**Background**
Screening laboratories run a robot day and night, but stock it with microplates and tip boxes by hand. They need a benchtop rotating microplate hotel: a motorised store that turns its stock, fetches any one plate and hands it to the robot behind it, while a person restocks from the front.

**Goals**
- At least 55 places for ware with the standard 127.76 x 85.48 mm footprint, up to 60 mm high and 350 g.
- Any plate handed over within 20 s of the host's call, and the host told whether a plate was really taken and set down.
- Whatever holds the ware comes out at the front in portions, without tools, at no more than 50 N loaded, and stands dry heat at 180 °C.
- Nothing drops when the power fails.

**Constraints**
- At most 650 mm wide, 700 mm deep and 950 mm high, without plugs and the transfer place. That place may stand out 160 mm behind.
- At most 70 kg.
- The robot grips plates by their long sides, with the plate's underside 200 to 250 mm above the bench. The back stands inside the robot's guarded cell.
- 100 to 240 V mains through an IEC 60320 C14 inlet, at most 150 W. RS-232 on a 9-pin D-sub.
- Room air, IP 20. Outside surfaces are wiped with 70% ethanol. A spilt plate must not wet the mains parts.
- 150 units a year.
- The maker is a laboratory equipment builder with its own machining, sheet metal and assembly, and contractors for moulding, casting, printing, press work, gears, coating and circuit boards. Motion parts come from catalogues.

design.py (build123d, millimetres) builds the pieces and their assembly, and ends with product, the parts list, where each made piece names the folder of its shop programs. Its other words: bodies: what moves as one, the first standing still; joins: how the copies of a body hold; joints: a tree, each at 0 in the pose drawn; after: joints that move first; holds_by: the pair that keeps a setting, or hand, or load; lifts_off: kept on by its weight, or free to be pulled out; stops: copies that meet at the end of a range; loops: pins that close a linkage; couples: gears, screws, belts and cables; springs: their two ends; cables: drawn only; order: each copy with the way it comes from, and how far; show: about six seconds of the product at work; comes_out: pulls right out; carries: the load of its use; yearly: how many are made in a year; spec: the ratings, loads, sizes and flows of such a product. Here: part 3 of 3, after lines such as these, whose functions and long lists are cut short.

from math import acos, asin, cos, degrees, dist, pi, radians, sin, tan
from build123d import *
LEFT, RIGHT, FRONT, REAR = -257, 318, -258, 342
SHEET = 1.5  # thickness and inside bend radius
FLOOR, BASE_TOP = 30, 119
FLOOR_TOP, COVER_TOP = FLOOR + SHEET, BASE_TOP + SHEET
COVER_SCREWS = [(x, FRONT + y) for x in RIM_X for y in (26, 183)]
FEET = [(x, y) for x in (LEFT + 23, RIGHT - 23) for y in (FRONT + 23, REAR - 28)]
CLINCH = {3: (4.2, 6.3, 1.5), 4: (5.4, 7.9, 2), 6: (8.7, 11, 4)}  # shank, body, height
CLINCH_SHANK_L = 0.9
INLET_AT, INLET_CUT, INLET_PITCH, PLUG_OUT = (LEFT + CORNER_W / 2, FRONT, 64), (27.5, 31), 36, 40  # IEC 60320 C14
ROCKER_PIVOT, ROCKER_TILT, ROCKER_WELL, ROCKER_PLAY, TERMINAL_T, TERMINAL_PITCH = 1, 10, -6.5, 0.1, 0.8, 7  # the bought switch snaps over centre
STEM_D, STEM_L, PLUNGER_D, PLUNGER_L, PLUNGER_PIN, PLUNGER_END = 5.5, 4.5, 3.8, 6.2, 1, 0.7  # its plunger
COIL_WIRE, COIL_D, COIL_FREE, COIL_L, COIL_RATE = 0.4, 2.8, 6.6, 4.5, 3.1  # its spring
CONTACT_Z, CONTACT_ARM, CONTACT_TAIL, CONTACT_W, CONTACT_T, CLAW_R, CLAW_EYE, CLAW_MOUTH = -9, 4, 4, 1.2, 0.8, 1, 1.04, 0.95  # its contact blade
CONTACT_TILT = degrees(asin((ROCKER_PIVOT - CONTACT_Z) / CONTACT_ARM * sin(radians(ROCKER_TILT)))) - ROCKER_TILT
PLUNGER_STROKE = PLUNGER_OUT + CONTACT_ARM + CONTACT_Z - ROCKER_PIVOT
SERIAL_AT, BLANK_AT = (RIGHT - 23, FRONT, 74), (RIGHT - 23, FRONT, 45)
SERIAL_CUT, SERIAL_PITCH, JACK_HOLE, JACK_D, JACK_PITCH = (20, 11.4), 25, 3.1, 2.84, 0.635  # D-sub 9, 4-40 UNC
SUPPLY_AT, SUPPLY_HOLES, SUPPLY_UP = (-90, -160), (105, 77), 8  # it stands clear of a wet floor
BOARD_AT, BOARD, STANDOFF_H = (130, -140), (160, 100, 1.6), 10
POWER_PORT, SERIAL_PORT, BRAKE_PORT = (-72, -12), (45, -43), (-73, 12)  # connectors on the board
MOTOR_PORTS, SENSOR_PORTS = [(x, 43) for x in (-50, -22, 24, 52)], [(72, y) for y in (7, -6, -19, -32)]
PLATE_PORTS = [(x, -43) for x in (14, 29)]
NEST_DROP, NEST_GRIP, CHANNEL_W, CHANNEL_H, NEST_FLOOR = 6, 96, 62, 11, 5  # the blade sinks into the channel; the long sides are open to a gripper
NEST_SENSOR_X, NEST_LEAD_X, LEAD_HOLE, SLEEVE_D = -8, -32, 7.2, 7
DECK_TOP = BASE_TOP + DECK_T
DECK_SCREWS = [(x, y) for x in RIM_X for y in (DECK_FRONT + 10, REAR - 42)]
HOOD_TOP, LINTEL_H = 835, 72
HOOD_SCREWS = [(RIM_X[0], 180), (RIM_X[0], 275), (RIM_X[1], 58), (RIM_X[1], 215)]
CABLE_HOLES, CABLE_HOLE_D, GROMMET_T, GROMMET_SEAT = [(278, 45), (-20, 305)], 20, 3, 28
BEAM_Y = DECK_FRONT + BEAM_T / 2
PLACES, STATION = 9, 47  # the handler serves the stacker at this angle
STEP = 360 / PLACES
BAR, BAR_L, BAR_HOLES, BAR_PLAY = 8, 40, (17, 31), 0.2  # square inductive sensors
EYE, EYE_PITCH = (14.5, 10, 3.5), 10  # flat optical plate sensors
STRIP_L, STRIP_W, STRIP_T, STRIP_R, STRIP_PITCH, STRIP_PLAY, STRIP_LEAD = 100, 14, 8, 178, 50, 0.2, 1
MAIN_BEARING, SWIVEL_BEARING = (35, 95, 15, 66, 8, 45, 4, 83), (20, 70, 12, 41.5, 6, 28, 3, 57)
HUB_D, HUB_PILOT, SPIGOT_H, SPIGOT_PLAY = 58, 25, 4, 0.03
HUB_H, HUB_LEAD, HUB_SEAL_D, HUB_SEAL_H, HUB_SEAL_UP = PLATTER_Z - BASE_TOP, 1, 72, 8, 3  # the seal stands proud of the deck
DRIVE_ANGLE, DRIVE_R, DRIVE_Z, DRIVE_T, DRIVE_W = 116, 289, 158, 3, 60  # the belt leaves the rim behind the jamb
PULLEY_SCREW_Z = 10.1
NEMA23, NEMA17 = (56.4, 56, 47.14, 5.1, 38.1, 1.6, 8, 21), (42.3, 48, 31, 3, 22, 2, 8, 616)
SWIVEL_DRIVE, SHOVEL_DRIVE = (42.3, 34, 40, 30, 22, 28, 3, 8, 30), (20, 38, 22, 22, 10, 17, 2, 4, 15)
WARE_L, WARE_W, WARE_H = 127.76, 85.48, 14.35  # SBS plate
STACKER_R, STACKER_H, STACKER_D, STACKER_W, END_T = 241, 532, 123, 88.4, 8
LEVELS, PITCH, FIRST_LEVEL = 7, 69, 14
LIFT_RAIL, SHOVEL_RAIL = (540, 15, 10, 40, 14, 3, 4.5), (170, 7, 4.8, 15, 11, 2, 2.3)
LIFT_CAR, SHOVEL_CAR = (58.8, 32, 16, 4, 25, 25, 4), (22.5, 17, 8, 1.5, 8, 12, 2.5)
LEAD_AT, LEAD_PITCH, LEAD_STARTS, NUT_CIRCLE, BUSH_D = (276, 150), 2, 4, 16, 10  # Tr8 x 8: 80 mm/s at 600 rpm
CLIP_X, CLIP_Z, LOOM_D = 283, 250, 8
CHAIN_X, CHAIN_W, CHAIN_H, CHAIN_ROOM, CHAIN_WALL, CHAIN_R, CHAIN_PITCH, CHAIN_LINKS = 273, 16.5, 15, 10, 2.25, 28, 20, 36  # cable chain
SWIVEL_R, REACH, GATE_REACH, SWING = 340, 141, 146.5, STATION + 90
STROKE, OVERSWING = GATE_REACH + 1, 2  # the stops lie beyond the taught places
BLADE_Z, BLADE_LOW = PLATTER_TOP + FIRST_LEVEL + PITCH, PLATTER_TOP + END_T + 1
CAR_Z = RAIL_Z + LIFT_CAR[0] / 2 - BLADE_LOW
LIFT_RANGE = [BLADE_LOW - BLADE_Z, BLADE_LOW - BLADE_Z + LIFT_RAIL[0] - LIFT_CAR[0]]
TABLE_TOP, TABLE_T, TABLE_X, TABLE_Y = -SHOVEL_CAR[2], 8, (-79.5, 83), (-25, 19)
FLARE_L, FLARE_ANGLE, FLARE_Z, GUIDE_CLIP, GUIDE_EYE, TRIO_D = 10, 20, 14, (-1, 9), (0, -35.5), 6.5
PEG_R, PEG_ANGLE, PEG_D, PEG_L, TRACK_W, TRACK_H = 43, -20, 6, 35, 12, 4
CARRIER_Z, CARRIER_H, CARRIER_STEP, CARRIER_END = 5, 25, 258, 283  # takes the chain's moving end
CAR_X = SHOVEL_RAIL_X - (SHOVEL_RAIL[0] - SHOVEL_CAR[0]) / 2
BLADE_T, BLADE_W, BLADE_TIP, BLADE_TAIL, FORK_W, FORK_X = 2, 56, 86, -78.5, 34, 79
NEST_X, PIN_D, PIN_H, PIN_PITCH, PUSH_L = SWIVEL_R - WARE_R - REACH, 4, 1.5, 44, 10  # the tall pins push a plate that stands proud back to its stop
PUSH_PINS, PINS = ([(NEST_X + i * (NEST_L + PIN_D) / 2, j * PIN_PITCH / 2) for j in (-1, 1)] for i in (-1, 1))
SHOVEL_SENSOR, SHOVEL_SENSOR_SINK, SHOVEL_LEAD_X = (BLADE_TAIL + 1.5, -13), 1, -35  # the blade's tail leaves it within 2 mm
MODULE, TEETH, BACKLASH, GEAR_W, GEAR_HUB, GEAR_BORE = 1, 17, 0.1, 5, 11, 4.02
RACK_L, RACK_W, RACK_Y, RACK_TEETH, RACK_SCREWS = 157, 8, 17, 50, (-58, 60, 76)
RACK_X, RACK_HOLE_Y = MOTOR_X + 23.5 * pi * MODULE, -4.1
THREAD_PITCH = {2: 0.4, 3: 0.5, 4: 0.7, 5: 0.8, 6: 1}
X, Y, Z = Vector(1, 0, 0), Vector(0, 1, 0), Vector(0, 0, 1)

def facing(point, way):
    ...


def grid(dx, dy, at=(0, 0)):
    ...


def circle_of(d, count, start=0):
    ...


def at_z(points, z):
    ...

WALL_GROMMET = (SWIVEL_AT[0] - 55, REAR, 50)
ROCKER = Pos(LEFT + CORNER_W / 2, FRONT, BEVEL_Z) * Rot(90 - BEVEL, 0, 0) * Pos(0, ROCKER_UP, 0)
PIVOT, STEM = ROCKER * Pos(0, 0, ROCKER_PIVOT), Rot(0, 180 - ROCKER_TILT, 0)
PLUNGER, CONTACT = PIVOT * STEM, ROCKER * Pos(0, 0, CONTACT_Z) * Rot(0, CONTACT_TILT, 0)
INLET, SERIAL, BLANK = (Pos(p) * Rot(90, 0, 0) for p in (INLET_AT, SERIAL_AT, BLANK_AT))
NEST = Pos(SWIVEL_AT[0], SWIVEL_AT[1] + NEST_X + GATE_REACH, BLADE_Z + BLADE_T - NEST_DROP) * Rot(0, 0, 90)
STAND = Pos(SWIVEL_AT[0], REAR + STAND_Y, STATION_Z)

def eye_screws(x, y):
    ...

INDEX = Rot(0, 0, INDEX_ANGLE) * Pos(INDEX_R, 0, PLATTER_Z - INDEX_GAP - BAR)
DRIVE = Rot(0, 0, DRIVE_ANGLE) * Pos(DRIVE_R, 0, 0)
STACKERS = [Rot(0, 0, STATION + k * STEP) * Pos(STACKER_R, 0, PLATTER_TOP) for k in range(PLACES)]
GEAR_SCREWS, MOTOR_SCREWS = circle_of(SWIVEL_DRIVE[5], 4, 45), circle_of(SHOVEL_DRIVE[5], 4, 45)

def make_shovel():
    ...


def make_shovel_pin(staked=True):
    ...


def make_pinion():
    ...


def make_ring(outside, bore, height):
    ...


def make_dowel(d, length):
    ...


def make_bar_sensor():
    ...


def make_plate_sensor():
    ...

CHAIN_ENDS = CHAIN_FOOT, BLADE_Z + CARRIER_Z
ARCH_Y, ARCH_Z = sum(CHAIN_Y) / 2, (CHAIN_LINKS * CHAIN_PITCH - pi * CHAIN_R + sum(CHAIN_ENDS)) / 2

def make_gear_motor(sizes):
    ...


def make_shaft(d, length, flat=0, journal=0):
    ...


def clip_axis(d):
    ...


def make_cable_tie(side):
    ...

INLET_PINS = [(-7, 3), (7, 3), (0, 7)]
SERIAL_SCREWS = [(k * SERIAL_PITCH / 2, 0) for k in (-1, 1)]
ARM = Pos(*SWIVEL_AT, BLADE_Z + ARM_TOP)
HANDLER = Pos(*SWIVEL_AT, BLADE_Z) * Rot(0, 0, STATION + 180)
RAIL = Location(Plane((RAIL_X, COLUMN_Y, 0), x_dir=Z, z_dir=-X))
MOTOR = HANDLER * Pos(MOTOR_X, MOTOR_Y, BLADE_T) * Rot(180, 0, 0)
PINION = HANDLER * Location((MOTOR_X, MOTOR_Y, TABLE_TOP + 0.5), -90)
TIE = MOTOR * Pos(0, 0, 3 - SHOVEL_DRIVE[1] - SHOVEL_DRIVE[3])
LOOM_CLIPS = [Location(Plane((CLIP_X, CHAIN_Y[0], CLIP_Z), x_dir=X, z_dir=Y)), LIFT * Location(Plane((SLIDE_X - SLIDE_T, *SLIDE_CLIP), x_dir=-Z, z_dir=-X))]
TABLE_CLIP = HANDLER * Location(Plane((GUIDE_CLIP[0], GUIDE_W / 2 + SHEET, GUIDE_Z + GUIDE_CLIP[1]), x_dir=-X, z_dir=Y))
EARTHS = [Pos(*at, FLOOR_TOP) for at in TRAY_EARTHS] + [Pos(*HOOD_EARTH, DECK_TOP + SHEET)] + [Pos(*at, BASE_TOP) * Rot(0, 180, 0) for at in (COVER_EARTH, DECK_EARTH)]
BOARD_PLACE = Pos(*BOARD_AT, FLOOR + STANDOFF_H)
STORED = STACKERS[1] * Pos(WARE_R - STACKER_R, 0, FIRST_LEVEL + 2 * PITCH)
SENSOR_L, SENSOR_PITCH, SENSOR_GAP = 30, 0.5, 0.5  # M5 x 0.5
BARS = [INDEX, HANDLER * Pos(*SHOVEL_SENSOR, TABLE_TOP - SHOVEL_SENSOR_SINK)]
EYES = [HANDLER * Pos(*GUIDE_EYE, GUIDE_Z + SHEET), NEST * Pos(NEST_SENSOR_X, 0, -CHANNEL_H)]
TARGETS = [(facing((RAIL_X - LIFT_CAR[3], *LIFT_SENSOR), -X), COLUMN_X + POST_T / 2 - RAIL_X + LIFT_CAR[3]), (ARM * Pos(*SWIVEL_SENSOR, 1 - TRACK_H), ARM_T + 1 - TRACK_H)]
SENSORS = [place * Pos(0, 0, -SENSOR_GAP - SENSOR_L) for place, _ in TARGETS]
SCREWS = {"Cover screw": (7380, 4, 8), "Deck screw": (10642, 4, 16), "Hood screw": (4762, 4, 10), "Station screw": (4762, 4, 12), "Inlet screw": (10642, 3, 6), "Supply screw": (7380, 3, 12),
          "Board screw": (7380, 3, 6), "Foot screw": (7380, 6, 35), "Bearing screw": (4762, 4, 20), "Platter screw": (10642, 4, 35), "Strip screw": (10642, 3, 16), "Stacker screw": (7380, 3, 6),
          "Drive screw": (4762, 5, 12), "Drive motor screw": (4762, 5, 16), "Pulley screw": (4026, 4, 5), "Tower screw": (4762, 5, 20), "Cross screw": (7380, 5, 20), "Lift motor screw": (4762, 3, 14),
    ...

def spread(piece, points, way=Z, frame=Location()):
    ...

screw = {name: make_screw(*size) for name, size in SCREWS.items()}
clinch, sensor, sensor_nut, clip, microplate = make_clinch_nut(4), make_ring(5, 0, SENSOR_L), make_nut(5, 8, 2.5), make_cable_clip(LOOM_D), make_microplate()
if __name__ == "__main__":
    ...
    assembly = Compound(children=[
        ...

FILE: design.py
        *spread(screw["Rack screw"], [(x, RACK_Y + RACK_HOLE_Y, TABLE_TOP - TABLE_T) for x in RACK_SCREWS], -Z, HANDLER),  # Rack screw
        HANDLER * make_shovel(),  # Shovel-1
        *spread(make_shovel_pin(), at_z(PINS, BLADE_T), Z, HANDLER),  # Shovel pin
        *spread(make_dowel(PIN_D, PUSH_L), at_z(PUSH_PINS, 0), Z, HANDLER),  # Push pin
        *spread(screw["Shovel screw"], at_z(grid(*SHOVEL_CAR[4:6], (CAR_X, 0)), BLADE_T), Z, HANDLER),  # Shovel screw
        MOTOR * make_gear_motor(SHOVEL_DRIVE),  # Shovel motor-1
        MOTOR * make_shaft(*SHOVEL_DRIVE[7:], flat=8),  # Shovel motor shaft-1
        *spread(screw["Shovel motor screw"], at_z(MOTOR_SCREWS, BLADE_T), Z, MOTOR),  # Shovel motor screw
        TIE * make_cable_tie(SHOVEL_DRIVE[0]),  # Cable tie-1
        PINION * make_pinion(),  # Pinion-1
        PINION * facing((0, GEAR_HUB / 2, -GEAR_W / 2), Y) * screw["Pinion screw"],  # Pinion screw-1
        BARS[0] * make_bar_sensor(),  # Index sensor-1
        HANDLER * Pos(SHOVEL_LEAD_X, SHOVEL_SENSOR[1], TABLE_TOP - TABLE_T) * make_ring(SLEEVE_D, 4, TABLE_T - SHOVEL_SENSOR_SINK),  # Lead sleeve-1
        BARS[1] * make_bar_sensor(),  # Shovel sensor-1
        *[place * Pos(x, 0, BAR) * screw["Sensor screw"] for place in BARS for x in BAR_HOLES],  # Sensor screw
        *[place * make_plate_sensor() for place in EYES],  # Plate sensor
        *[place * Pos(*at, EYE[2]) * screw["Plate sensor screw"] for place in EYES for at in eye_screws(0, 0)],  # Plate sensor screw
        *[place * sensor for place in SENSORS],  # Home sensor
        *[place * facing((0, 0, -seat), -Z) * sensor_nut for place, seat in TARGETS],  # Sensor nut
        HANDLER * Pos(NEST_X, 0, BLADE_T) * microplate,  # Microplate-1
        STORED * microplate,  # Microplate-2
    ])


def names(piece, last, first=1, step=1):
    return [f"{piece}-{k}" for k in range(first, last + 1, step)]


def one(*pieces):
    return [f"{piece}-1" for piece in pieces]


def spot(place, *point):
    return list((place * Pos(*point)).position)


def way(place, direction):
    return list((place * Pos(direction)).position - place.position)


def put(copies, direction=Z, travel=60):
    return {"put": [copies] if isinstance(copies, str) else copies, "from": list(direction), "travel": travel}


def put_by(copies, *path):
    return {"put": copies, "path": [list(move) for move in path]}


def from_inside(piece, points, first, last):
    """Left copies, then right ones, brought in round a flange."""
    return [put_by([f"{piece}-{k + 1}" for k, (x, y) in enumerate(points) if x * side < 0], first, 90 * side * X, last) for side in (1, -1)]


def made(name, material, finish, **more):
    return {name: {"folder": name.lower().replace(" ", "_"), "material": material, "finish": finish, **more}}


def bought(name, sold_as, material, finish, grams, threads=(), **more):
    return {name: {"bought": sold_as, "material": material, "finish": finish, "grams": grams, "threads": list(threads), **more}}


def threads(points, d, z0, z1, male=False, pitch=None):
    return [{"male": male, "d": d, "pitch": pitch or THREAD_PITCH[d], "from": [*p, z0], "to": [*p, z1]} for p in points]


def stacker_copies(k):
    parts = [f"{piece}-{k + 1}" for piece in ("Stacker foot", "Stacker top", "Left wall", "Right wall", "Stacker back")]
    return parts + names("Ledge", 2 * LEVELS * (k + 1), 2 * LEVELS * k + 1) + names("Stacker screw", 12 * k + 12, 12 * k + 1)


def stacker_steps(k):
    foot, top, left, right, back, *rest = stacker_copies(k)
    ledges, screws, side, rear = rest[:-12], rest[-12:], Vector(way(STACKERS[k], Y)), way(STACKERS[k], -X)
    return [{"group": f"stacker {k + 1}", "steps": [
        put(foot), {"group": left, "steps": [put(left), put(ledges[::2], -side, 20)]}, {"group": right, "steps": [put(right), put(ledges[1::2], side, 20)]},
        put("@" + left, side, 20), put(screws[0:4:2], side, 15), put("@" + right, -side, 20), put(screws[4:8:2], -side, 15), put(top, Z, 20), put(screws[1:4:2], side, 15), put(screws[5:8:2], -side, 15),
        put(back, rear, 20), put(screws[8:], rear, 15), *[put("Microplate-2", way(STORED, X), 140)] * (k == 1)]}, put_by([f"@stacker {k + 1}"], LIFT_OFF * Z, -600 * Y)]


def to_front(k):
    """The turn that brings a stacker out from under the hood."""
    turn = (FRONT_STACKER - k) * STEP
    return {"carousel": turn, "carousel drive": turn * BELT_RATIO} if STACKERS[k].position.Y > 0 else {}


def wire(d, colour, *through):
    return {"d": d, "finish": f"{colour} plastic", "through": [[body, list(point), list(direction)] for body, point, direction in through]}


def terminal(k, direction=-Z):
    return "frame", (SUPPLY_AT[0] - 56, SUPPLY_AT[1] + 9.5 * (k - 3), FLOOR_TOP + SUPPLY_UP + 19.5), direction


def port(at, direction=Z):
    return "frame", spot(BOARD_PLACE, *at, BOARD[2]), direction


def inlet_tab(k):
    return "frame", spot(INLET, *INLET_PINS[k], -31.5), Y


def switch_tab(x, sense):
    return "frame", spot(ROCKER, x, 0, -20), way(ROCKER, Z * sense)


def earth(k, sense):
    return "frame", spot(EARTHS[k], 17, 0, 2), way(EARTHS[k], X * sense)


def under_beam(x):
    return "frame", (x, BEAM_Y, FLOOR + 15), Y


def through_deck(hole, dx=0, dy=0):
    return [("frame", (hole[0] + dx, hole[1] + dy, z), Z) for z in (BASE_TOP - 10, DECK_TOP + 5)]


def through_clip(body, place, d, direction, dx, dz=0):
    return body, spot(place, Vector(clip_axis(d)) + (dx, 0, dz)), direction


def through_chain(dx=0, dy=0, start=0):
    return [*[("frame", (CHAIN_X + dx, ARCH_Y - CHAIN_R + dy, z), Z) for z in (CHAIN_ENDS[0] + start, ARCH_Z - 45)],
            *[("lift", (CHAIN_X + dx, ARCH_Y + CHAIN_R - dy, CHAIN_ENDS[1] + z), -Z) for z in (120, start)]]


def lift_loom(k):
    """Up the post, through the chain, and along the lift plate."""
    dx, dy = circle_of(5, 5)[k]
    return [under_beam(235 + 4 * k), *through_deck(CABLE_HOLES[0], dx, dy), through_clip("frame", LOOM_CLIPS[0], LOOM_D, Z, dx, dy), *through_chain(dx, dy), ("lift", (250, 80 - dy, BLADE_Z - 16 + dx), -X),
            through_clip("lift", LOOM_CLIPS[1], LOOM_D, Y, dx, dy), ("lift", (235 + dy, 168, BLADE_Z - 28 + dx), Y)]


def swivel_loop(k):
    dx, dz = circle_of(3.4, 3)[k]
    return [("lift", spot(ARM, 3 * k - 18, -55, 6), (1, 1, 0)), through_clip("table", TABLE_CLIP, TRIO_D, Z, dx, dz)]


def under_table(x):
    return [("table", spot(HANDLER, x, 48, -10), way(HANDLER, -X - Z)), ("table", spot(HANDLER, x - 6, 10, -21), -SIDE)]


STEEL, BRIGHT, FREE_CUTTING, ALU, BRASS, PLASTIC = "steel DC01", "stainless steel 304", "stainless steel 303", "aluminium 6061-T6", "brass C360", "acetal (POM)"
PIECES = [
    *[made(name, STEEL, "#f4f4f2 paint") for name in ("Tray", "Mains corner", "Data corner", "Cover", "Hood", "Hood top", "Hatch")],
    *[made(name, BRIGHT, "stainless steel") for name in ("Station bracket", "Drive bracket", "Left wall", "Right wall", "Stacker back", "Plate guide", "Shovel", "Chain carrier")],
    *[made(name, FREE_CUTTING, "stainless steel") for name in ("Locating strip", "Rack")],

    *[made(name, ALU, "aluminium") for name in ("Deck", "Deck beam", "Platter", "Hub", "Stacker foot", "Stacker top", "Post", "Column", "Crosspiece", "Lift plate", "Nut block", "Arm", "Swivel hub", "Swivel table",
                                                    "Station anchor", "Station stand", "Nest")],
    *[made(name, PLASTIC, "white plastic") for name in ("Foot collar", "Foot pad")],
    *[made(name, BRIGHT, "stainless steel", set=True) for name in ("Ledge", "Shovel pin")], made("Pinion", BRASS, "brass"), made("Controller board", "FR4", "green plastic"),
    {name: {"bought": f"ISO{standard} M{d}x{length}", "finish": "stainless steel"} for name, (standard, d, length) in SCREWS.items()},
    {name: {"bought": size} for name, size in {
        "Clinch nut": "CLINCH M4", "Foot nut": "CLINCH M6", "Standoff": f"STANDOFF M3x{STANDOFF_H}", "Earth stud": "STUD M4x12", "Earth nut": "ISO10511 M4", "Clip nut": "ISO10511 M4", "Drive motor nut": "ISO7040 M5",
        "Supply washer": "ISO7089 M3", "Station washer": "ISO7089 M4", "Clip washer": "ISO7089 M4", "Drive washer": "ISO7089 M5", "Sensor nut": "ISO4035 M5x0.5", "Stand washer": "ISO7089 M5",
        "Swivel stop": f"ISO2338 {PEG_D}x{PEG_L}", "Push pin": f"ISO2338 {PIN_D}x{PUSH_L}"}.items()},
    *[bought(name, f"slotted spring pin ISO 8752 {size}, heavy duty", "spring steel", "blackened steel", grams) for name, size, grams in (("Lift stop", "6 x 30", 3.9), ("Key pin", "4 x 16", 0.9), ("Shovel stop", "3 x 12", 0.4))],
    bought("Carrier nut", "self-clinching nut M3 for stainless sheet, type SP, age-hardened", "hardened stainless steel A286", "stainless steel", 0.3, threads([(0, 0)], 3, CLINCH[3][2], -CLINCH_SHANK_L)),
    bought("Inlet", "IEC appliance inlet C14, 10 A, with 2 A slow fuse, screwed at 36", "pa6", "black plastic", 18),
    bought("Mains plug", "angled C13 connector of a mains cord, 10 A, with moulded strain relief", "pvc", "#f3f0e6 plastic", 35),
    *[bought(name, f"illuminated mains rocker switch, snaps into 19.2 x 13, 1-pole, 6 A, 230 V, 3 N; toggle spring of wire {COIL_WIRE}, free length {COIL_FREE}, {COIL_RATE} N/mm", *rest) for name, *rest in (
        ("Mains switch", "pc", "black plastic", 2), ("Rocker", "pc", "#10b070 plastic", 2),
        ("Rocker spring", "spring steel", "steel", 0.06), ("Rocker plunger", PLASTIC, "white plastic", 0.05), ("Contact blade", "brass", "brass", 0.15))],
    bought("Serial socket", "D-sub 9 panel socket, flange threaded 4-40 UNC", "steel", "nickel", 8, threads(SERIAL_SCREWS, JACK_D, -SHEET, -SHEET - 3, pitch=JACK_PITCH)),
    bought("Jack screw", "D-sub jack screw 4-40 UNC", "brass", "nickel", 1, threads([(0, 0)], JACK_D, 0, -5, True, JACK_PITCH) + threads([(0, 0)], JACK_D, 5, 0.5, pitch=JACK_PITCH)),
    bought("Serial plug", "serial cable with D-sub 9 plug and locking screws", "pvc", "#dcd8c8 plastic", 25, threads(SERIAL_SCREWS, JACK_D, 5, 1, True, JACK_PITCH)),
    bought("Blanking plate", "self-adhesive blanking plate 34 x 16", "pc", "white plastic", 0.5),
    bought("Power supply", "enclosed power supply 24 V 108 W, 4.5 A, 129 x 97 x 30", "aluminium", "aluminium", 340, threads(grid(*SUPPLY_HOLES), 3, 0, 3)),
    bought("Supply spacer", f"aluminium spacer 3.2 x 6 x {SUPPLY_UP}", "aluminium", "aluminium", 0.4),
    bought("Earth tag", "crimp ring terminal M4, 1.5-2.5 mm2", "copper", "tin", 1),
    *[bought(f"{name} bearing {ring} ring", "bolted crossed roller bearing {} x {} x {}".format(*size), "bearing steel", "ground steel", grams[ring == "inner"], threads(circle_of(size[5], size[4]), size[6], size[2], 0) * (ring == "inner"))
      for name, size, grams in (("Main", MAIN_BEARING, (371, 249)), ("Swivel", SWIVEL_BEARING, (205, 85))) for ring in ("outer", "inner")],
    *[bought(*part) for name, sold_as, grams, holes, shaft, shaft_grams, thread in (
        ("Carousel motor", "stepper motor NEMA 23, 56 long, flatted 8 mm shaft, 1.2 N m, 1.5 A", 690, [], "Carousel motor shaft", 10, []),
        ("Lift motor", "lead screw stepper motor 17 x 48, 0.55 N m, 2 A, with spring-applied brake 0.25 N m, 24 V 4 W; Tr8 x 8, cut to 616 with a 6 mm journal", 560, threads(grid(NEMA17[2], NEMA17[2]), 3, 0, -4.5), "Lead screw", 200, threads([(0, 0)], 8, 3, NEMA17[7] - 10, True, LEAD_PITCH)),
        ("Swivel motor", "stepper motor NEMA 17, 34 long, with backlash-free strain wave gearhead 30:1, lost motion under 3 arcmin, flatted 8 mm shaft, 2.2 N m, 1 A", 400, threads(GEAR_SCREWS, 3, 0, -6), "Swivel motor shaft", 13, []),
        ("Shovel motor", "stepper motor NEMA 8, 38 long, with 22 mm planetary gearhead 5:1, flatted 4 mm shaft, 0.13 N m, 0.6 A", 125, threads(MOTOR_SCREWS, 2, 0, -4), "Shovel motor shaft", 2, []))
      for part in ((name, sold_as, "laminated steel", "black paint", grams, holes), (shaft, sold_as, BRIGHT, "ground steel", shaft_grams, thread))],
    bought("Lead nut", "flanged lead screw nut Tr8 x 8", "brass", "brass", 14, threads([(0, 0)], 8, -3.5, 11.5, pitch=LEAD_PITCH)),
    *[bought(f"{name} {part}", f"profile rail, miniature {rail[1]}, cut to {rail[0]}, with a carriage {car[0]} long", "bearing steel", "ground steel", grams[part == "carriage"], threads(grid(*car[4:6]), rail[5], car[2], car[2] - car[6]) * (part == "carriage"))
      for name, rail, car, grams in (("Lift", LIFT_RAIL, LIFT_CAR, (572, 92)), ("Shovel", SHOVEL_RAIL, SHOVEL_CAR, (38, 10))) for part in ("rail", "carriage")],
    bought("Bush", "flanged sintered bush 6 x 10 x 6, flange 14 x 2", "sintered bronze", "bronze", 3),
    bought("Pulley", "flanged timing pulley with two set screws, HTD 3M, 30 teeth, for 9 mm belt, bore 8", "aluminium 6061", "aluminium", 24,
           [{"male": False, "d": 4, "pitch": 0.7, "from": [4 * x, 4 * y, PULLEY_SCREW_Z], "to": [10 * x, 10 * y, PULLEY_SCREW_Z]} for x, y in ((1, 0), (0, 1))]),
    bought("Belt", "timing belt round-tooth 3 mm, 9 wide, endless, 1635 long, 545 teeth", "rubber", "black rubber", 33, flexible=True),
    *[bought(name, f"nylon P-clip for {d} mm, M4", "pa6", "black plastic", 0.7) for name, d in (("Cable clip", LOOM_D), ("Table clip", TRIO_D))],
    bought("Cable tie", "nylon cable tie 2.5 x 160", "pa6", "black plastic", 0.3, flexible=True),  # its head is left out
    bought("Grommet", "rubber grommet for a 20 mm hole, 20 x 15, 3 mm panel", "rubber", "black rubber", 2.2, flexible=True),
    bought("Wall grommet", "rubber grommet for a 10 mm hole, 10 x 5, 1.5 mm panel", "rubber", "black rubber", 0.6, flexible=True),
    bought("Lead sleeve", "nylon sleeve 4 x 7 x 7", "pa6", "white plastic", 0.2),
    bought("Deck seal", "self-adhesive silicone sponge strip 3 x 2, closed cell", "silicone foam", "#a8aab0 plastic", 1, flexible=True),
    bought("Hub seal", f"rotary shaft seal {HUB_D} x {HUB_SEAL_D} x {HUB_SEAL_H}, type A, nbr", "rubber NBR", "black rubber", 14, flexible=True),
    bought("Chain bracket", f"end bracket, sold with a cable chain 10 x 10.5 inside, bend radius {CHAIN_R}, {CHAIN_LINKS} links of {CHAIN_PITCH}", "pa6", "black plastic", 4),
    *[bought(name, "inductive proximity sensor 8 x 8 x 40, 24 V NPN, 2 mm range on all metals", "brass", "nickel", 12) for name in ("Index sensor", "Shovel sensor")],
    bought("Plate sensor", "convergent reflective photoelectric sensor for clear objects, 14.5 x 10 x 3.5, 24 V NPN, 2 to 25 mm", "pbt", "black plastic", 2),
    bought("Home sensor", "inductive proximity sensor M5 x 0.5, 30 long, 24 V NPN, 1.5 mm range on steel", BRIGHT, "stainless steel", 5, threads([(0, 0)], 5, 0, SENSOR_L, True, SENSOR_PITCH)),
    bought("Microplate", "SBS microplate, 96 wells", "PS medical", "clear", 45, prop=True)]

OUT, SIDE = way(HANDLER, X), Vector(way(HANDLER, Y))
LIFT_RATIO, SHOVEL_RATIO = LEAD_PITCH * LEAD_STARTS / 360, pi * MODULE * TEETH / 360  # mm a degree
BELT_RATIO = 17.585  # pulley turns to one of the platter, for the toothless belt as drawn; 17.74 on its pitch line
FRONT_STACKER, LIFT_OFF = 6, 25
AT_GATE = {"swivel": SWING}  # only at the gate is the shovel's whole stroke free; it also runs into the stackers, as far as REACH
ORDER = [
    put("Tray-1"), *from_inside("Clinch nut", COVER_SCREWS + DECK_SCREWS, -10 * Z, 100 * Z), put(names("Clinch nut", 10, 9), Y, 20),
    *from_inside("Foot nut", FEET, 10 * Z, 100 * Z), put(names("Standoff", 6) + names("Earth stud", 5), -Z, 20),
    put(one("Mains corner", "Data corner"), -Y), put("Wall grommet-1", Y, 20),
    *[step for k in range(1, 5) for step in ({"group": f"foot {k}", "steps": [put(f"Foot pad-{k}"), put(f"Foot screw-{k}", -Z), put(f"Foot collar-{k}")]}, put(f"@foot {k}", -Z))],
    put("Inlet-1", -Y), put(names("Inlet screw", 2), -Y), put(one("Mains switch", "Rocker", "Rocker spring", "Rocker plunger", "Contact blade"), way(ROCKER, Z)), put_by(one("Serial socket"), 40 * Y, -60 * X, 80 * Z), put(names("Jack screw", 2) + one("Blanking plate"), -Y),
    put(names("Supply spacer", 4), Z, 100), put(one("Power supply", "Controller board") + names("Earth tag", 5), Z, 100), put(names("Supply washer", 4), -Z), put(names("Supply screw", 4), -Z), put(names("Board screw", 6) + names("Earth nut", 5), Z, 100),
    {"group": "deck", "steps": [
        put("Deck-1"), put(one("Main bearing outer ring", "Main bearing inner ring"), -Z), put(names("Bearing screw", 8), -Z), put(one("Index sensor", "Hub seal")), put(names("Sensor screw", 2)), put("Deck seal-1", -Y),
        put(one("Deck beam", "Station anchor"), -Z), put(names("Deck screw", 11, 5) + names("Grommet", 2)), put("Earth tag-8", -Z), put("Earth nut-8", -Z),
        put(one("Lift motor", "Lead screw"), -Z, 630), put(names("Lift motor screw", 4)), put("Lead nut-1", Z, 520), put("Nut block-1", Z, 520), put(names("Lead nut screw", 4), -Z, 20),
        {"group": "column", "steps": [put("Column-1"), put(one("Lift rail", "Lift carriage"), -X), put(names("Lift rail screw", LIFT_RAIL[4], 5), -X),
                                      {**put(names("Lift rail screw", 4), -X), "aside": {"Lift carriage-1": list(200 * Z)}}, put(names("Lift stop", 2), -X), put("Home sensor-1", X), put("Sensor nut-1", X)]},
        put("@column", -Y, 50), put("Post-1"), put(names("Tower screw", 4), -Z), {"group": "crosspiece", "steps": [put("Crosspiece-1"), put("Bush-1", -Z)]}, put("@crosspiece"), put(names("Cross screw", 4))]},
    put("@deck", Z, 100), put(names("Deck screw", 4)),
    {"group": "cover", "steps": [put("Cover-1"), put("Earth stud-7"), put("Earth tag-7", -Z, 100), put("Earth nut-7", -Z, 100)]}, put("@cover", Z, 100), put(names("Cover screw", 4)), put(names("Cover screw", 6, 5), -Y),
    put("Hub-1"), put("Platter-1", Z, 620), put(names("Platter screw", 8)), put(names("Locating strip", PLACES) + names("Key pin", PLACES)), put(names("Strip screw", 2 * PLACES)),
    {"group": "drive", "steps": [put("Drive bracket-1"), put(one("Carousel motor", "Carousel motor shaft")), put(names("Drive motor screw", 4), Z, 70), put(names("Drive motor nut", 4), -Z), put("Pulley-1", -Z),
                                 put("Pulley screw-1", way(DRIVE, X), 12), put("Pulley screw-2", way(DRIVE, Y), 40)]},
    put("@drive"), {"put": ["Belt-1"], "in_place": "wound"}, put(names("Drive washer", 2)), put(names("Drive screw", 2)),  # the endless belt is laid on slack, then tensioned in the bracket's slots
    {"group": "handler", "steps": [
        put("Arm-1"), put(one("Swivel motor", "Swivel motor shaft"), -Z), put(names("Gear motor screw", 4)), put(one("Swivel bearing outer ring", "Swivel bearing inner ring")), put(names("Swivel bearing screw", 6)),
        put("Home sensor-2", -Z), put("Sensor nut-2", -Z), put("Swivel hub-1"), put("Hub screw-1", OUT),
        {"group": "guide", "steps": [put("Plate guide-1"), put("Clip screw-3", -SIDE, 20), *[put(copy, SIDE, 20) for copy in ("Table clip-1", "Clip washer-3", "Clip nut-1")],
                                     put("Plate sensor-1"), put(names("Plate sensor screw", 2))]}, put("@guide"),
        {"group": "table", "steps": [put("Swivel table-1"), put("Swivel stop-1", -Z), put(names("Shovel stop", 2)), put(one("Lead sleeve", "Shovel sensor")), put(names("Sensor screw", 4, 3)), put(one("Shovel rail", "Shovel carriage")),
                                     put(names("Shovel rail screw", SHOVEL_RAIL[4], 3)), {**put(names("Shovel rail screw", 2)), "aside": {"Shovel carriage-1": list(Vector(OUT) * 60)}}]},
        put("@table"), put(names("Table screw", 6)), put("Rack-1"), put(names("Rack screw", 3), -Z, 100),
        {"group": "shovel", "steps": [put("Shovel-1"), put(names("Shovel pin", 2) + names("Push pin", 2)), put(one("Shovel motor", "Shovel motor shaft")), put(names("Shovel motor screw", 4), -Z), put("Pinion-1", -Z),
                                      put("Pinion screw-1", OUT, 170), {"put": ["Cable tie-1"], "in_place": "tied"}]},
        put("@shovel"), put(names("Shovel screw", 4)), put("Lift plate-1"), put(names("Arm screw", 2), -Z),
        {"group": "carrier", "steps": [put("Chain carrier-1"), put(names("Carrier nut", 2), Y, 20)]}, put("@carrier", -Y), put(names("Chain screw", 6, 5), -Y)]},
    put_by(["@handler"], -3 * X, 630 * Z), put(names("Lift plate screw", 4) + names("Block screw", 2), -X), put("Microplate-1"),
    *[put(f"{piece}-{k}", side, 20) for k, side in ((1, Y), (2, -X)) for piece in ("Cable clip", "Clip washer", "Clip screw")],
    put("Chain bracket-1", Y, 25), put(names("Chain screw", 2), Y, 25), put("Chain bracket-2", -Y, 25), put(names("Chain screw", 4, 3), -Y, 25),
    {"group": "hood", "steps": [put("Hood-1"), put("Earth stud-6", -Z), put(names("Clinch nut", 16, 11), -Y, 20), put("Hood top-1")]}, put_by(["@hood"], 30 * Z, 13 * X, 720 * Z), *from_inside("Hood screw", HOOD_SCREWS, 300 * Z, -650 * Y),
    *[put_by([copy], 300 * Z, 90 * X, -650 * Y) for copy in ("Earth tag-6", "Earth nut-6")], put("Hatch-1", Y), put(names("Hatch screw", 6), Y),
    *[step for k in sorted(range(PLACES), key=lambda k: -STACKERS[k].position.Y) for step in stacker_steps(k)],
    put("Station bracket-1", Y), put(names("Station washer", 2), Y), put(names("Station screw", 2), Y), put("Station stand-1", Y),
    *[put(names(piece, last, last - 1), side) for last, side in ((2, -X), (4, X)) for piece in ("Stand washer", "Stand screw")],
    put("Nest-1"), put(names("Nest screw", 2) + ["Plate sensor-2"]), put(names("Plate sensor screw", 4, 3)), put(one("Mains plug", "Serial plug"), -Y)]

CABLES = [
    wire(7, "#f3f0e6", ("plug", spot(INLET, 43, 5.5, PLUG_OUT - 10), (1, 0, -0.3)), ("frame", (LEFT + 110, FRONT + 15, 12), (0.3, 1, -0.3)), ("frame", (LEFT + 110, 0, 3.5), Y), ("frame", (LEFT + 110, REAR - 10, 3.5), Y)),
    wire(5, "#dcd8c8", ("frame", spot(SERIAL, 0, 0, 56), -Y), ("frame", (SERIAL_AT[0], FRONT - 120, 2.5), -Y)),
    wire(2.5, "brown", inlet_tab(0), switch_tab(-7, 1)), wire(2.5, "brown", switch_tab(0, -1), terminal(0)), wire(2.5, "blue", inlet_tab(1), terminal(1)), wire(2, "blue", switch_tab(7, -1), terminal(1)),
    wire(2.5, "green", inlet_tab(2), earth(0, -1)), wire(2.5, "green", earth(1, 1), terminal(2)), wire(2.5, "green", earth(2, 1), ("frame", (-175, -100, 80), X), earth(6, -1)),
    wire(2.5, "green", earth(3, 1), under_beam(-180), ("frame", (-195, 10, 90), Z), earth(7, -1)), wire(2.5, "green", earth(4, 1), under_beam(-195), ("frame", (-130, 150, 70), (0.5, 1, 0)), *through_deck(CABLE_HOLES[1], 0, 4), ("frame", (-120, 336, 150), -X), ("frame", (-215, 290, 140), -Y), earth(5, -1)),
    *[wire(2.5, colour, terminal(k, Z), ("frame", (SUPPLY_AT[0], SUPPLY_AT[1] + 9.5 * (k - 3), FLOOR + SUPPLY_UP + 55), X), port((POWER_PORT[0], POWER_PORT[1] + dy), -Z)) for colour, k, dy in (("black", 4, -2.54), ("red", 5, 2.54))],
    wire(3, "grey", port(SERIAL_PORT), ("frame", spot(SERIAL, 0, 0, -SHEET - 10), -Y)),
    wire(4, "black", port(MOTOR_PORTS[0]), under_beam(70), ("frame", (40, 120, 70), Y), *through_deck(CABLE_HOLES[1], -3), ("frame", spot(DRIVE, 0, -NEMA23[0] / 2, DRIVE_Z + 48), way(DRIVE, Y))),
    wire(4, "black", port(MOTOR_PORTS[1]), under_beam(130), ("frame", (LEAD_AT[0], LEAD_AT[1] - NEMA17[0] / 2, BASE_TOP - 42), Y)),
    wire(3, "black", port(BRAKE_PORT), under_beam(85), ("frame", (LEAD_AT[0], LEAD_AT[1] - NEMA17[0] / 2 + 1, BASE_TOP - 70), Y)),
    wire(3, "black", port(SENSOR_PORTS[0]), under_beam(215), ("frame", (60, 160, 60), (-0.6, 1, 0)), *through_deck(CABLE_HOLES[1], 3), ("frame", (70, 318, DECK_TOP + 8), X), ("frame", spot(INDEX, BAR_L - BAR / 2, 0, 6), way(INDEX, -X))),
    wire(3, "black", port(SENSOR_PORTS[1]), under_beam(255), *through_deck(CABLE_HOLES[0], 5), ("frame", (308, 90, 160), Y), ("frame", spot(SENSORS[0], 0, 0, 0), -X)),
    wire(CHAIN_H, "black", *through_chain(start=CARRIER_H)),  # the cable chain between its brackets; its links are left out
    wire(3, "black", port(MOTOR_PORTS[2]), *lift_loom(0), ("lift", spot(ARM, -30, -60, -10), (0, 1, -1)), ("lift", spot(ARM, 0, -SWIVEL_DRIVE[0] / 2, -65), Y)),
    wire(3, "black", port(SENSOR_PORTS[2]), *lift_loom(1), ("lift", spot(ARM, -33, -62, -10), (0, 1, -1)), ("lift", spot(SENSORS[1], 0, 0, 0), Z)),
    wire(3, "black", port(SENSOR_PORTS[3]), *lift_loom(2), *swivel_loop(0), *under_table(-34), ("table", spot(HANDLER, SHOVEL_LEAD_X, SHOVEL_SENSOR[1], TABLE_TOP - TABLE_T / 2), Z), ("table", spot(BARS[1], BAR_L - BAR / 2, 0, 4), way(HANDLER, -X))),
    wire(2.5, "black", port(PLATE_PORTS[0]), *lift_loom(4), *swivel_loop(1), *under_table(-38), ("table", spot(EYES[0], -EYE[0] / 2 - 25, 0, 2), OUT), ("table", spot(EYES[0], -EYE[0] / 2, 0, 2), OUT)),
    wire(2.5, "black", port(PLATE_PORTS[1]), under_beam(150), ("frame", (150, 250, WALL_GROMMET[2]), Y), ("frame", WALL_GROMMET, Y), ("frame", spot(STAND, -15, 22, 0), Z),
         ("frame", spot(NEST, NEST_LEAD_X, 0, -CHANNEL_H - NEST_FLOOR), Z), ("frame", spot(EYES[1], -EYE[0] / 2, 0, 2), Y)),
    wire(3, "black", port(MOTOR_PORTS[3]), *lift_loom(3), *swivel_loop(2), ("shovel", spot(TIE, 0, -SHOVEL_DRIVE[0] / 2 - 1.5, 0), -Z), ("shovel", spot(TIE, 0, -SHOVEL_DRIVE[0] / 2, 6), -SIDE - Z))]

product = {
    "name": "Rotating microplate hotel",
    "yearly": 150,
    "pieces": {name: entry for some in PIECES for name, entry in some.items()},
    "bodies": {
        "frame": one("Tray"),
        "carousel": one("Platter", "Hub", "Main bearing inner ring") + names("Platter screw", 8) + names("Locating strip", PLACES) + names("Strip screw", 2 * PLACES) + names("Key pin", PLACES),
        **{f"stacker {k + 1}": stacker_copies(k) for k in range(PLACES)},
        "pulley": one("Pulley", "Carousel motor shaft") + names("Pulley screw", 2),
        "lead screw": one("Lead screw"),
        "lift": one("Lift carriage", "Lift plate", "Nut block", "Lead nut", "Arm", "Swivel motor", "Swivel bearing outer ring") + names("Lift plate screw", 4) + names("Block screw", 2) + names("Lead nut screw", 4)
        + names("Arm screw", 2) + names("Gear motor screw", 4) + names("Swivel bearing screw", 6) + ["Home sensor-2", "Sensor nut-2", "Cable clip-2", "Clip washer-2", "Clip screw-2", "Chain carrier-1", "Chain bracket-2"] + names("Carrier nut", 2) + names("Chain screw", 6, 3),
        "table": one("Swivel table", "Swivel hub", "Hub screw", "Swivel motor shaft", "Swivel bearing inner ring", "Plate guide", "Swivel stop", "Shovel rail", "Rack", "Table clip", "Clip nut") + names("Table screw", 6) + names("Shovel stop", 2)
        + names("Shovel rail screw", SHOVEL_RAIL[4]) + names("Rack screw", 3) + ["Shovel sensor-1", "Lead sleeve-1", "Plate sensor-1", "Clip washer-3", "Clip screw-3"] + names("Sensor screw", 4, 3) + names("Plate sensor screw", 2),
        "shovel": one("Shovel", "Shovel carriage", "Shovel motor", "Cable tie", "Microplate") + names("Shovel pin", 2) + names("Push pin", 2) + names("Shovel screw", 4) + names("Shovel motor screw", 4),
        "pinion": one("Pinion", "Pinion screw", "Shovel motor shaft"),
        "rocker": one("Rocker", "Rocker spring"), "rocker plunger": one("Rocker plunger"), "contact": one("Contact blade"), "plug": one("Mains plug"), "stored plate": ["Microplate-2"]},
    "joins": [  # the welds are TIG seams, ground flush before coating
        ["Mains corner-1", "Tray-1", "weld"], ["Data corner-1", "Tray-1", "weld"], ["Hood top-1", "Hood-1", "weld"],
        *[[copy, "Tray-1", "press"] for copy in names("Clinch nut", 10) + names("Foot nut", 4) + names("Standoff", 6) + names("Earth stud", 5)],
        *[[copy, "Hood-1", "press"] for copy in ["Earth stud-6"] + names("Clinch nut", 16, 11)], ["Earth stud-7", "Cover-1", "press"], *[[copy, "Chain carrier-1", "press"] for copy in names("Carrier nut", 2)],
        ["Deck seal-1", "Deck-1", "glue"], ["Hub seal-1", "Deck-1", "press"], *[[copy, "Platter-1", "press"] for copy in names("Key pin", PLACES)], *[[copy, "Shovel-1", "press"] for copy in names("Push pin", 2)],
        ["Mains switch-1", "Mains corner-1", "snap"], ["Blanking plate-1", "Data corner-1", "glue"], ["Microplate-1", "Shovel-1", "rests"],
        *[[ledge, stacker_copies(k)[2 + n % 2], "stake"] for k in range(PLACES) for n, ledge in enumerate(stacker_copies(k)[5:-12])],
        *[[copy, "Column-1", "press"] for copy in names("Lift stop", 2)], ["Bush-1", "Crosspiece-1", "press"],
        *[[copy, "Swivel table-1", "press"] for copy in names("Shovel stop", 2) + one("Swivel stop")], ["Lead sleeve-1", "Swivel table-1", "glue"],
        *[[copy, "Shovel-1", "stake"] for copy in names("Shovel pin", 2)], ["Cable tie-1", "Shovel motor-1", "tie"]],
    "joints": [
        {"name": "carousel", "type": "hinge", "on": "frame", "moves": "carousel", "at": [0, 0, BASE_TOP], "axis": [0, 0, 1]},
        {"name": "carousel drive", "type": "hinge", "on": "frame", "moves": "pulley", "at": spot(DRIVE, 0, 0, DRIVE_Z), "axis": [0, 0, 1]},
        {"name": "lift", "type": "slide", "on": "frame", "moves": "lift", "at": spot(RAIL, BLADE_Z + CAR_Z, 0, LIFT_RAIL[2]), "axis": [0, 0, 1], "range": LIFT_RANGE},
        {"name": "lift drive", "type": "hinge", "on": "frame", "moves": "lead screw", "at": [*LEAD_AT, BASE_TOP], "axis": [0, 0, -1], "range": [z / LIFT_RATIO for z in LIFT_RANGE],
         "holds_by": one("Lead screw", "Lift motor")},  # the motor's brake shuts when the power is off
        {"name": "swivel", "type": "hinge", "on": "lift", "moves": "table", "at": spot(ARM, 0, 0, 0), "axis": [0, 0, -1], "range": [-OVERSWING, SWING + OVERSWING]},
        {"name": "shovel", "type": "slide", "on": "table", "moves": "shovel", "at": spot(HANDLER, CAR_X, 0, 0), "axis": OUT, "range": [0, STROKE], "after": AT_GATE},
        {"name": "shovel drive", "type": "hinge", "on": "shovel", "moves": "pinion", "at": spot(MOTOR, 0, 0, 0), "axis": [0, 0, -1], "range": [0, STROKE / SHOVEL_RATIO], "after": AT_GATE},
        {"name": "switch", "type": "hinge", "on": "frame", "moves": "rocker", "at": spot(PIVOT, 0, 0, 0), "axis": way(ROCKER, Y), "range": [0, 2 * ROCKER_TILT], "holds_by": one("Rocker plunger", "Contact blade")},
        {"name": "rocker plunger", "type": "slide", "on": "rocker", "moves": "rocker plunger", "at": spot(PLUNGER, 0, 0, STEM_L), "axis": way(PLUNGER, -Z), "range": [0, PLUNGER_STROKE]},
        {"name": "contact", "type": "hinge", "on": "frame", "moves": "contact", "at": spot(CONTACT, 0, 0, 0), "axis": way(ROCKER, -Y), "range": [0, 2 * CONTACT_TILT]},
        {"name": "plug", "type": "slide", "on": "frame", "moves": "plug", "at": list(INLET_AT), "axis": [0, -1, 0], "range": [0, 20], "comes_out": True},
        *[{"name": f"stacker {k + 1}", "type": "slide", "on": "carousel", "moves": f"stacker {k + 1}", "at": spot(place, STRIP_R - STACKER_R, 0, 0), "axis": [0, 0, 1], "range": [0, LIFT_OFF], "lifts_off": True, "comes_out": True,
           "after": to_front(k)} for k, place in enumerate(STACKERS)],
        {"name": "stored plate", "type": "slide", "on": "stacker 2", "moves": "stored plate", "at": spot(STORED, 0, 0, 0), "axis": way(STORED, X), "range": [0, 130], "comes_out": True, "after": to_front(1)}],
    "loops": [{"between": ["rocker plunger", "contact"], "at": spot(CONTACT, 0, 0, CONTACT_ARM), "axis": way(ROCKER, Y)}],
    "springs": [{"copy": "Rocker spring-1", "from": ["rocker", spot(PLUNGER, 0, 0, 0)], "to": ["rocker plunger", spot(PLUNGER, 0, 0, COIL_L)]}],
    "couples": [
        {"follows": "carousel", "drive": "carousel drive", "between": one("Platter", "Pulley"), "belt": "Belt-1"},
        {"follows": "lift", "drive": "lift drive", "ratio": LIFT_RATIO, "starts": LEAD_STARTS, "between": one("Lead nut", "Lead screw")},
        {"follows": "shovel", "drive": "shovel drive", "ratio": SHOVEL_RATIO, "between": one("Rack", "Pinion")}],
    "stops": [
        *[{"joint": "lift", "at": z, "between": ["Lift carriage-1", stop]} for z, stop in zip(LIFT_RANGE, names("Lift stop", 2))],
        *[{"joint": "shovel", "at": x, "between": ["Shovel-1", stop]} for x, stop in zip((0, STROKE), names("Shovel stop", 2))],
        *[{"joint": f"stacker {k + 1}", "at": 0, "between": [f"Stacker foot-{k + 1}", "Platter-1"]} for k in range(PLACES)],
        *[{"joint": "contact", "at": angle, "between": one("Contact blade", "Mains switch")} for angle in (0, 2 * CONTACT_TILT)],
        *[{"joint": "swivel", "at": angle, "between": one("Swivel stop", "Arm")} for angle in (-OVERSWING, SWING + OVERSWING)]],
    "cables": CABLES,
    "order": ORDER,
    "show": [
        {"move": {"carousel drive": 2 * STEP * BELT_RATIO, "lift drive": 5 * PITCH / LIFT_RATIO}, "seconds": 2},
        {"move": {"shovel drive": REACH / SHOVEL_RATIO}, "seconds": 0.8}, {"move": {"shovel drive": 0}, "seconds": 0.8},
        {"move": {"carousel drive": 3 * STEP * BELT_RATIO, "lift drive": 0, "swivel": SWING}, "seconds": 1.5},
        {"move": {"shovel drive": GATE_REACH / SHOVEL_RATIO}, "seconds": 0.8}, {"move": {"lift drive": -NEST_DROP / LIFT_RATIO}, "seconds": 0.5}],
    "carries": [{"on": names("Stacker foot", PLACES), "newtons": 340}, {"on": one("Shovel"), "newtons": 3.5}],  # the ware that brings nine stackers to 50 N each; a full deep-well plate
    "spec": {
        "size": [RIGHT - LEFT, None, HOOD_TOP], "grams": 50000, "volts": 230, "watts": 70, "ip": 20,
        "mates": [["Nest-1", "SBS nest"], ["Microplate-2", "SBS plate"], ["Microplate-2", "wells 96"]],
        "meets": ["ethanol"],
        "work": [{"drive": "lift drive", "by": "motor", "out": "lift", "travel": 462, "newtons": 30, "rated": 165},  # half the holding torque at the drivers' current
                 {"drive": "shovel drive", "by": "motor", "out": "shovel", "travel": GATE_REACH, "newtons": 2.5, "rated": 42},
                 {"drive": "carousel drive", "by": "motor", "out": "carousel", "travel": STEP, "newtons": 3000, "rated": 480}],
        "acts": [
            {"act": "mains plug in", "joint": "plug", "from": 20, "to": 0, "grip": "Mains plug-1", "at": spot(INLET, 0, 5.5, PLUG_OUT), "hold": "Tray-1", "by": ["contact springs of the bought connector"],
             "curve": [[20, 0], [15, 1], [12, 30], [8, 22], [1, 22], [0, 40]], "source": "worked"},
            {"act": "key press", "joint": "switch", "from": 0, "to": 2 * ROCKER_TILT, "grip": "Rocker-1", "at": spot(ROCKER, 6, 0, 4.5), "hold": "Tray-1", "by": ["Rocker spring-1", one("Rocker plunger", "Contact blade")],
             "curve": [[0, 3], [5, 1.6], [11, 0], [15, -1.1], [19.5, -2.4], [20, 3]], "source": "worked"},
            {"act": "lift", "joint": f"stacker {FRONT_STACKER + 1}", "from": 0, "to": LIFT_OFF, "grip": f"Stacker top-{FRONT_STACKER + 1}", "at": spot(STACKERS[FRONT_STACKER], -12, 0, STACKER_H - END_T / 2), "hold": "Platter-1",
             "by": [[f"Stacker foot-{FRONT_STACKER + 1}", f"Locating strip-{FRONT_STACKER + 1}"]], "curve": [[0, 12], [STRIP_T, 12], [LIFT_OFF, 12]], "source": "worked"},
            {"act": "plate slide in", "joint": "stored plate", "from": 130, "to": 0, "grip": "Microplate-2", "at": spot(STORED, WARE_L / 2 - 2, 0, WARE_H / 2), "hold": "Stacker top-2",
             "by": [["Microplate-2", "Ledge-19"], ["Microplate-2", "Ledge-20"]], "curve": [[130, 0.15], [1, 0.15], [0, 0.2]], "source": "worked"}]}}
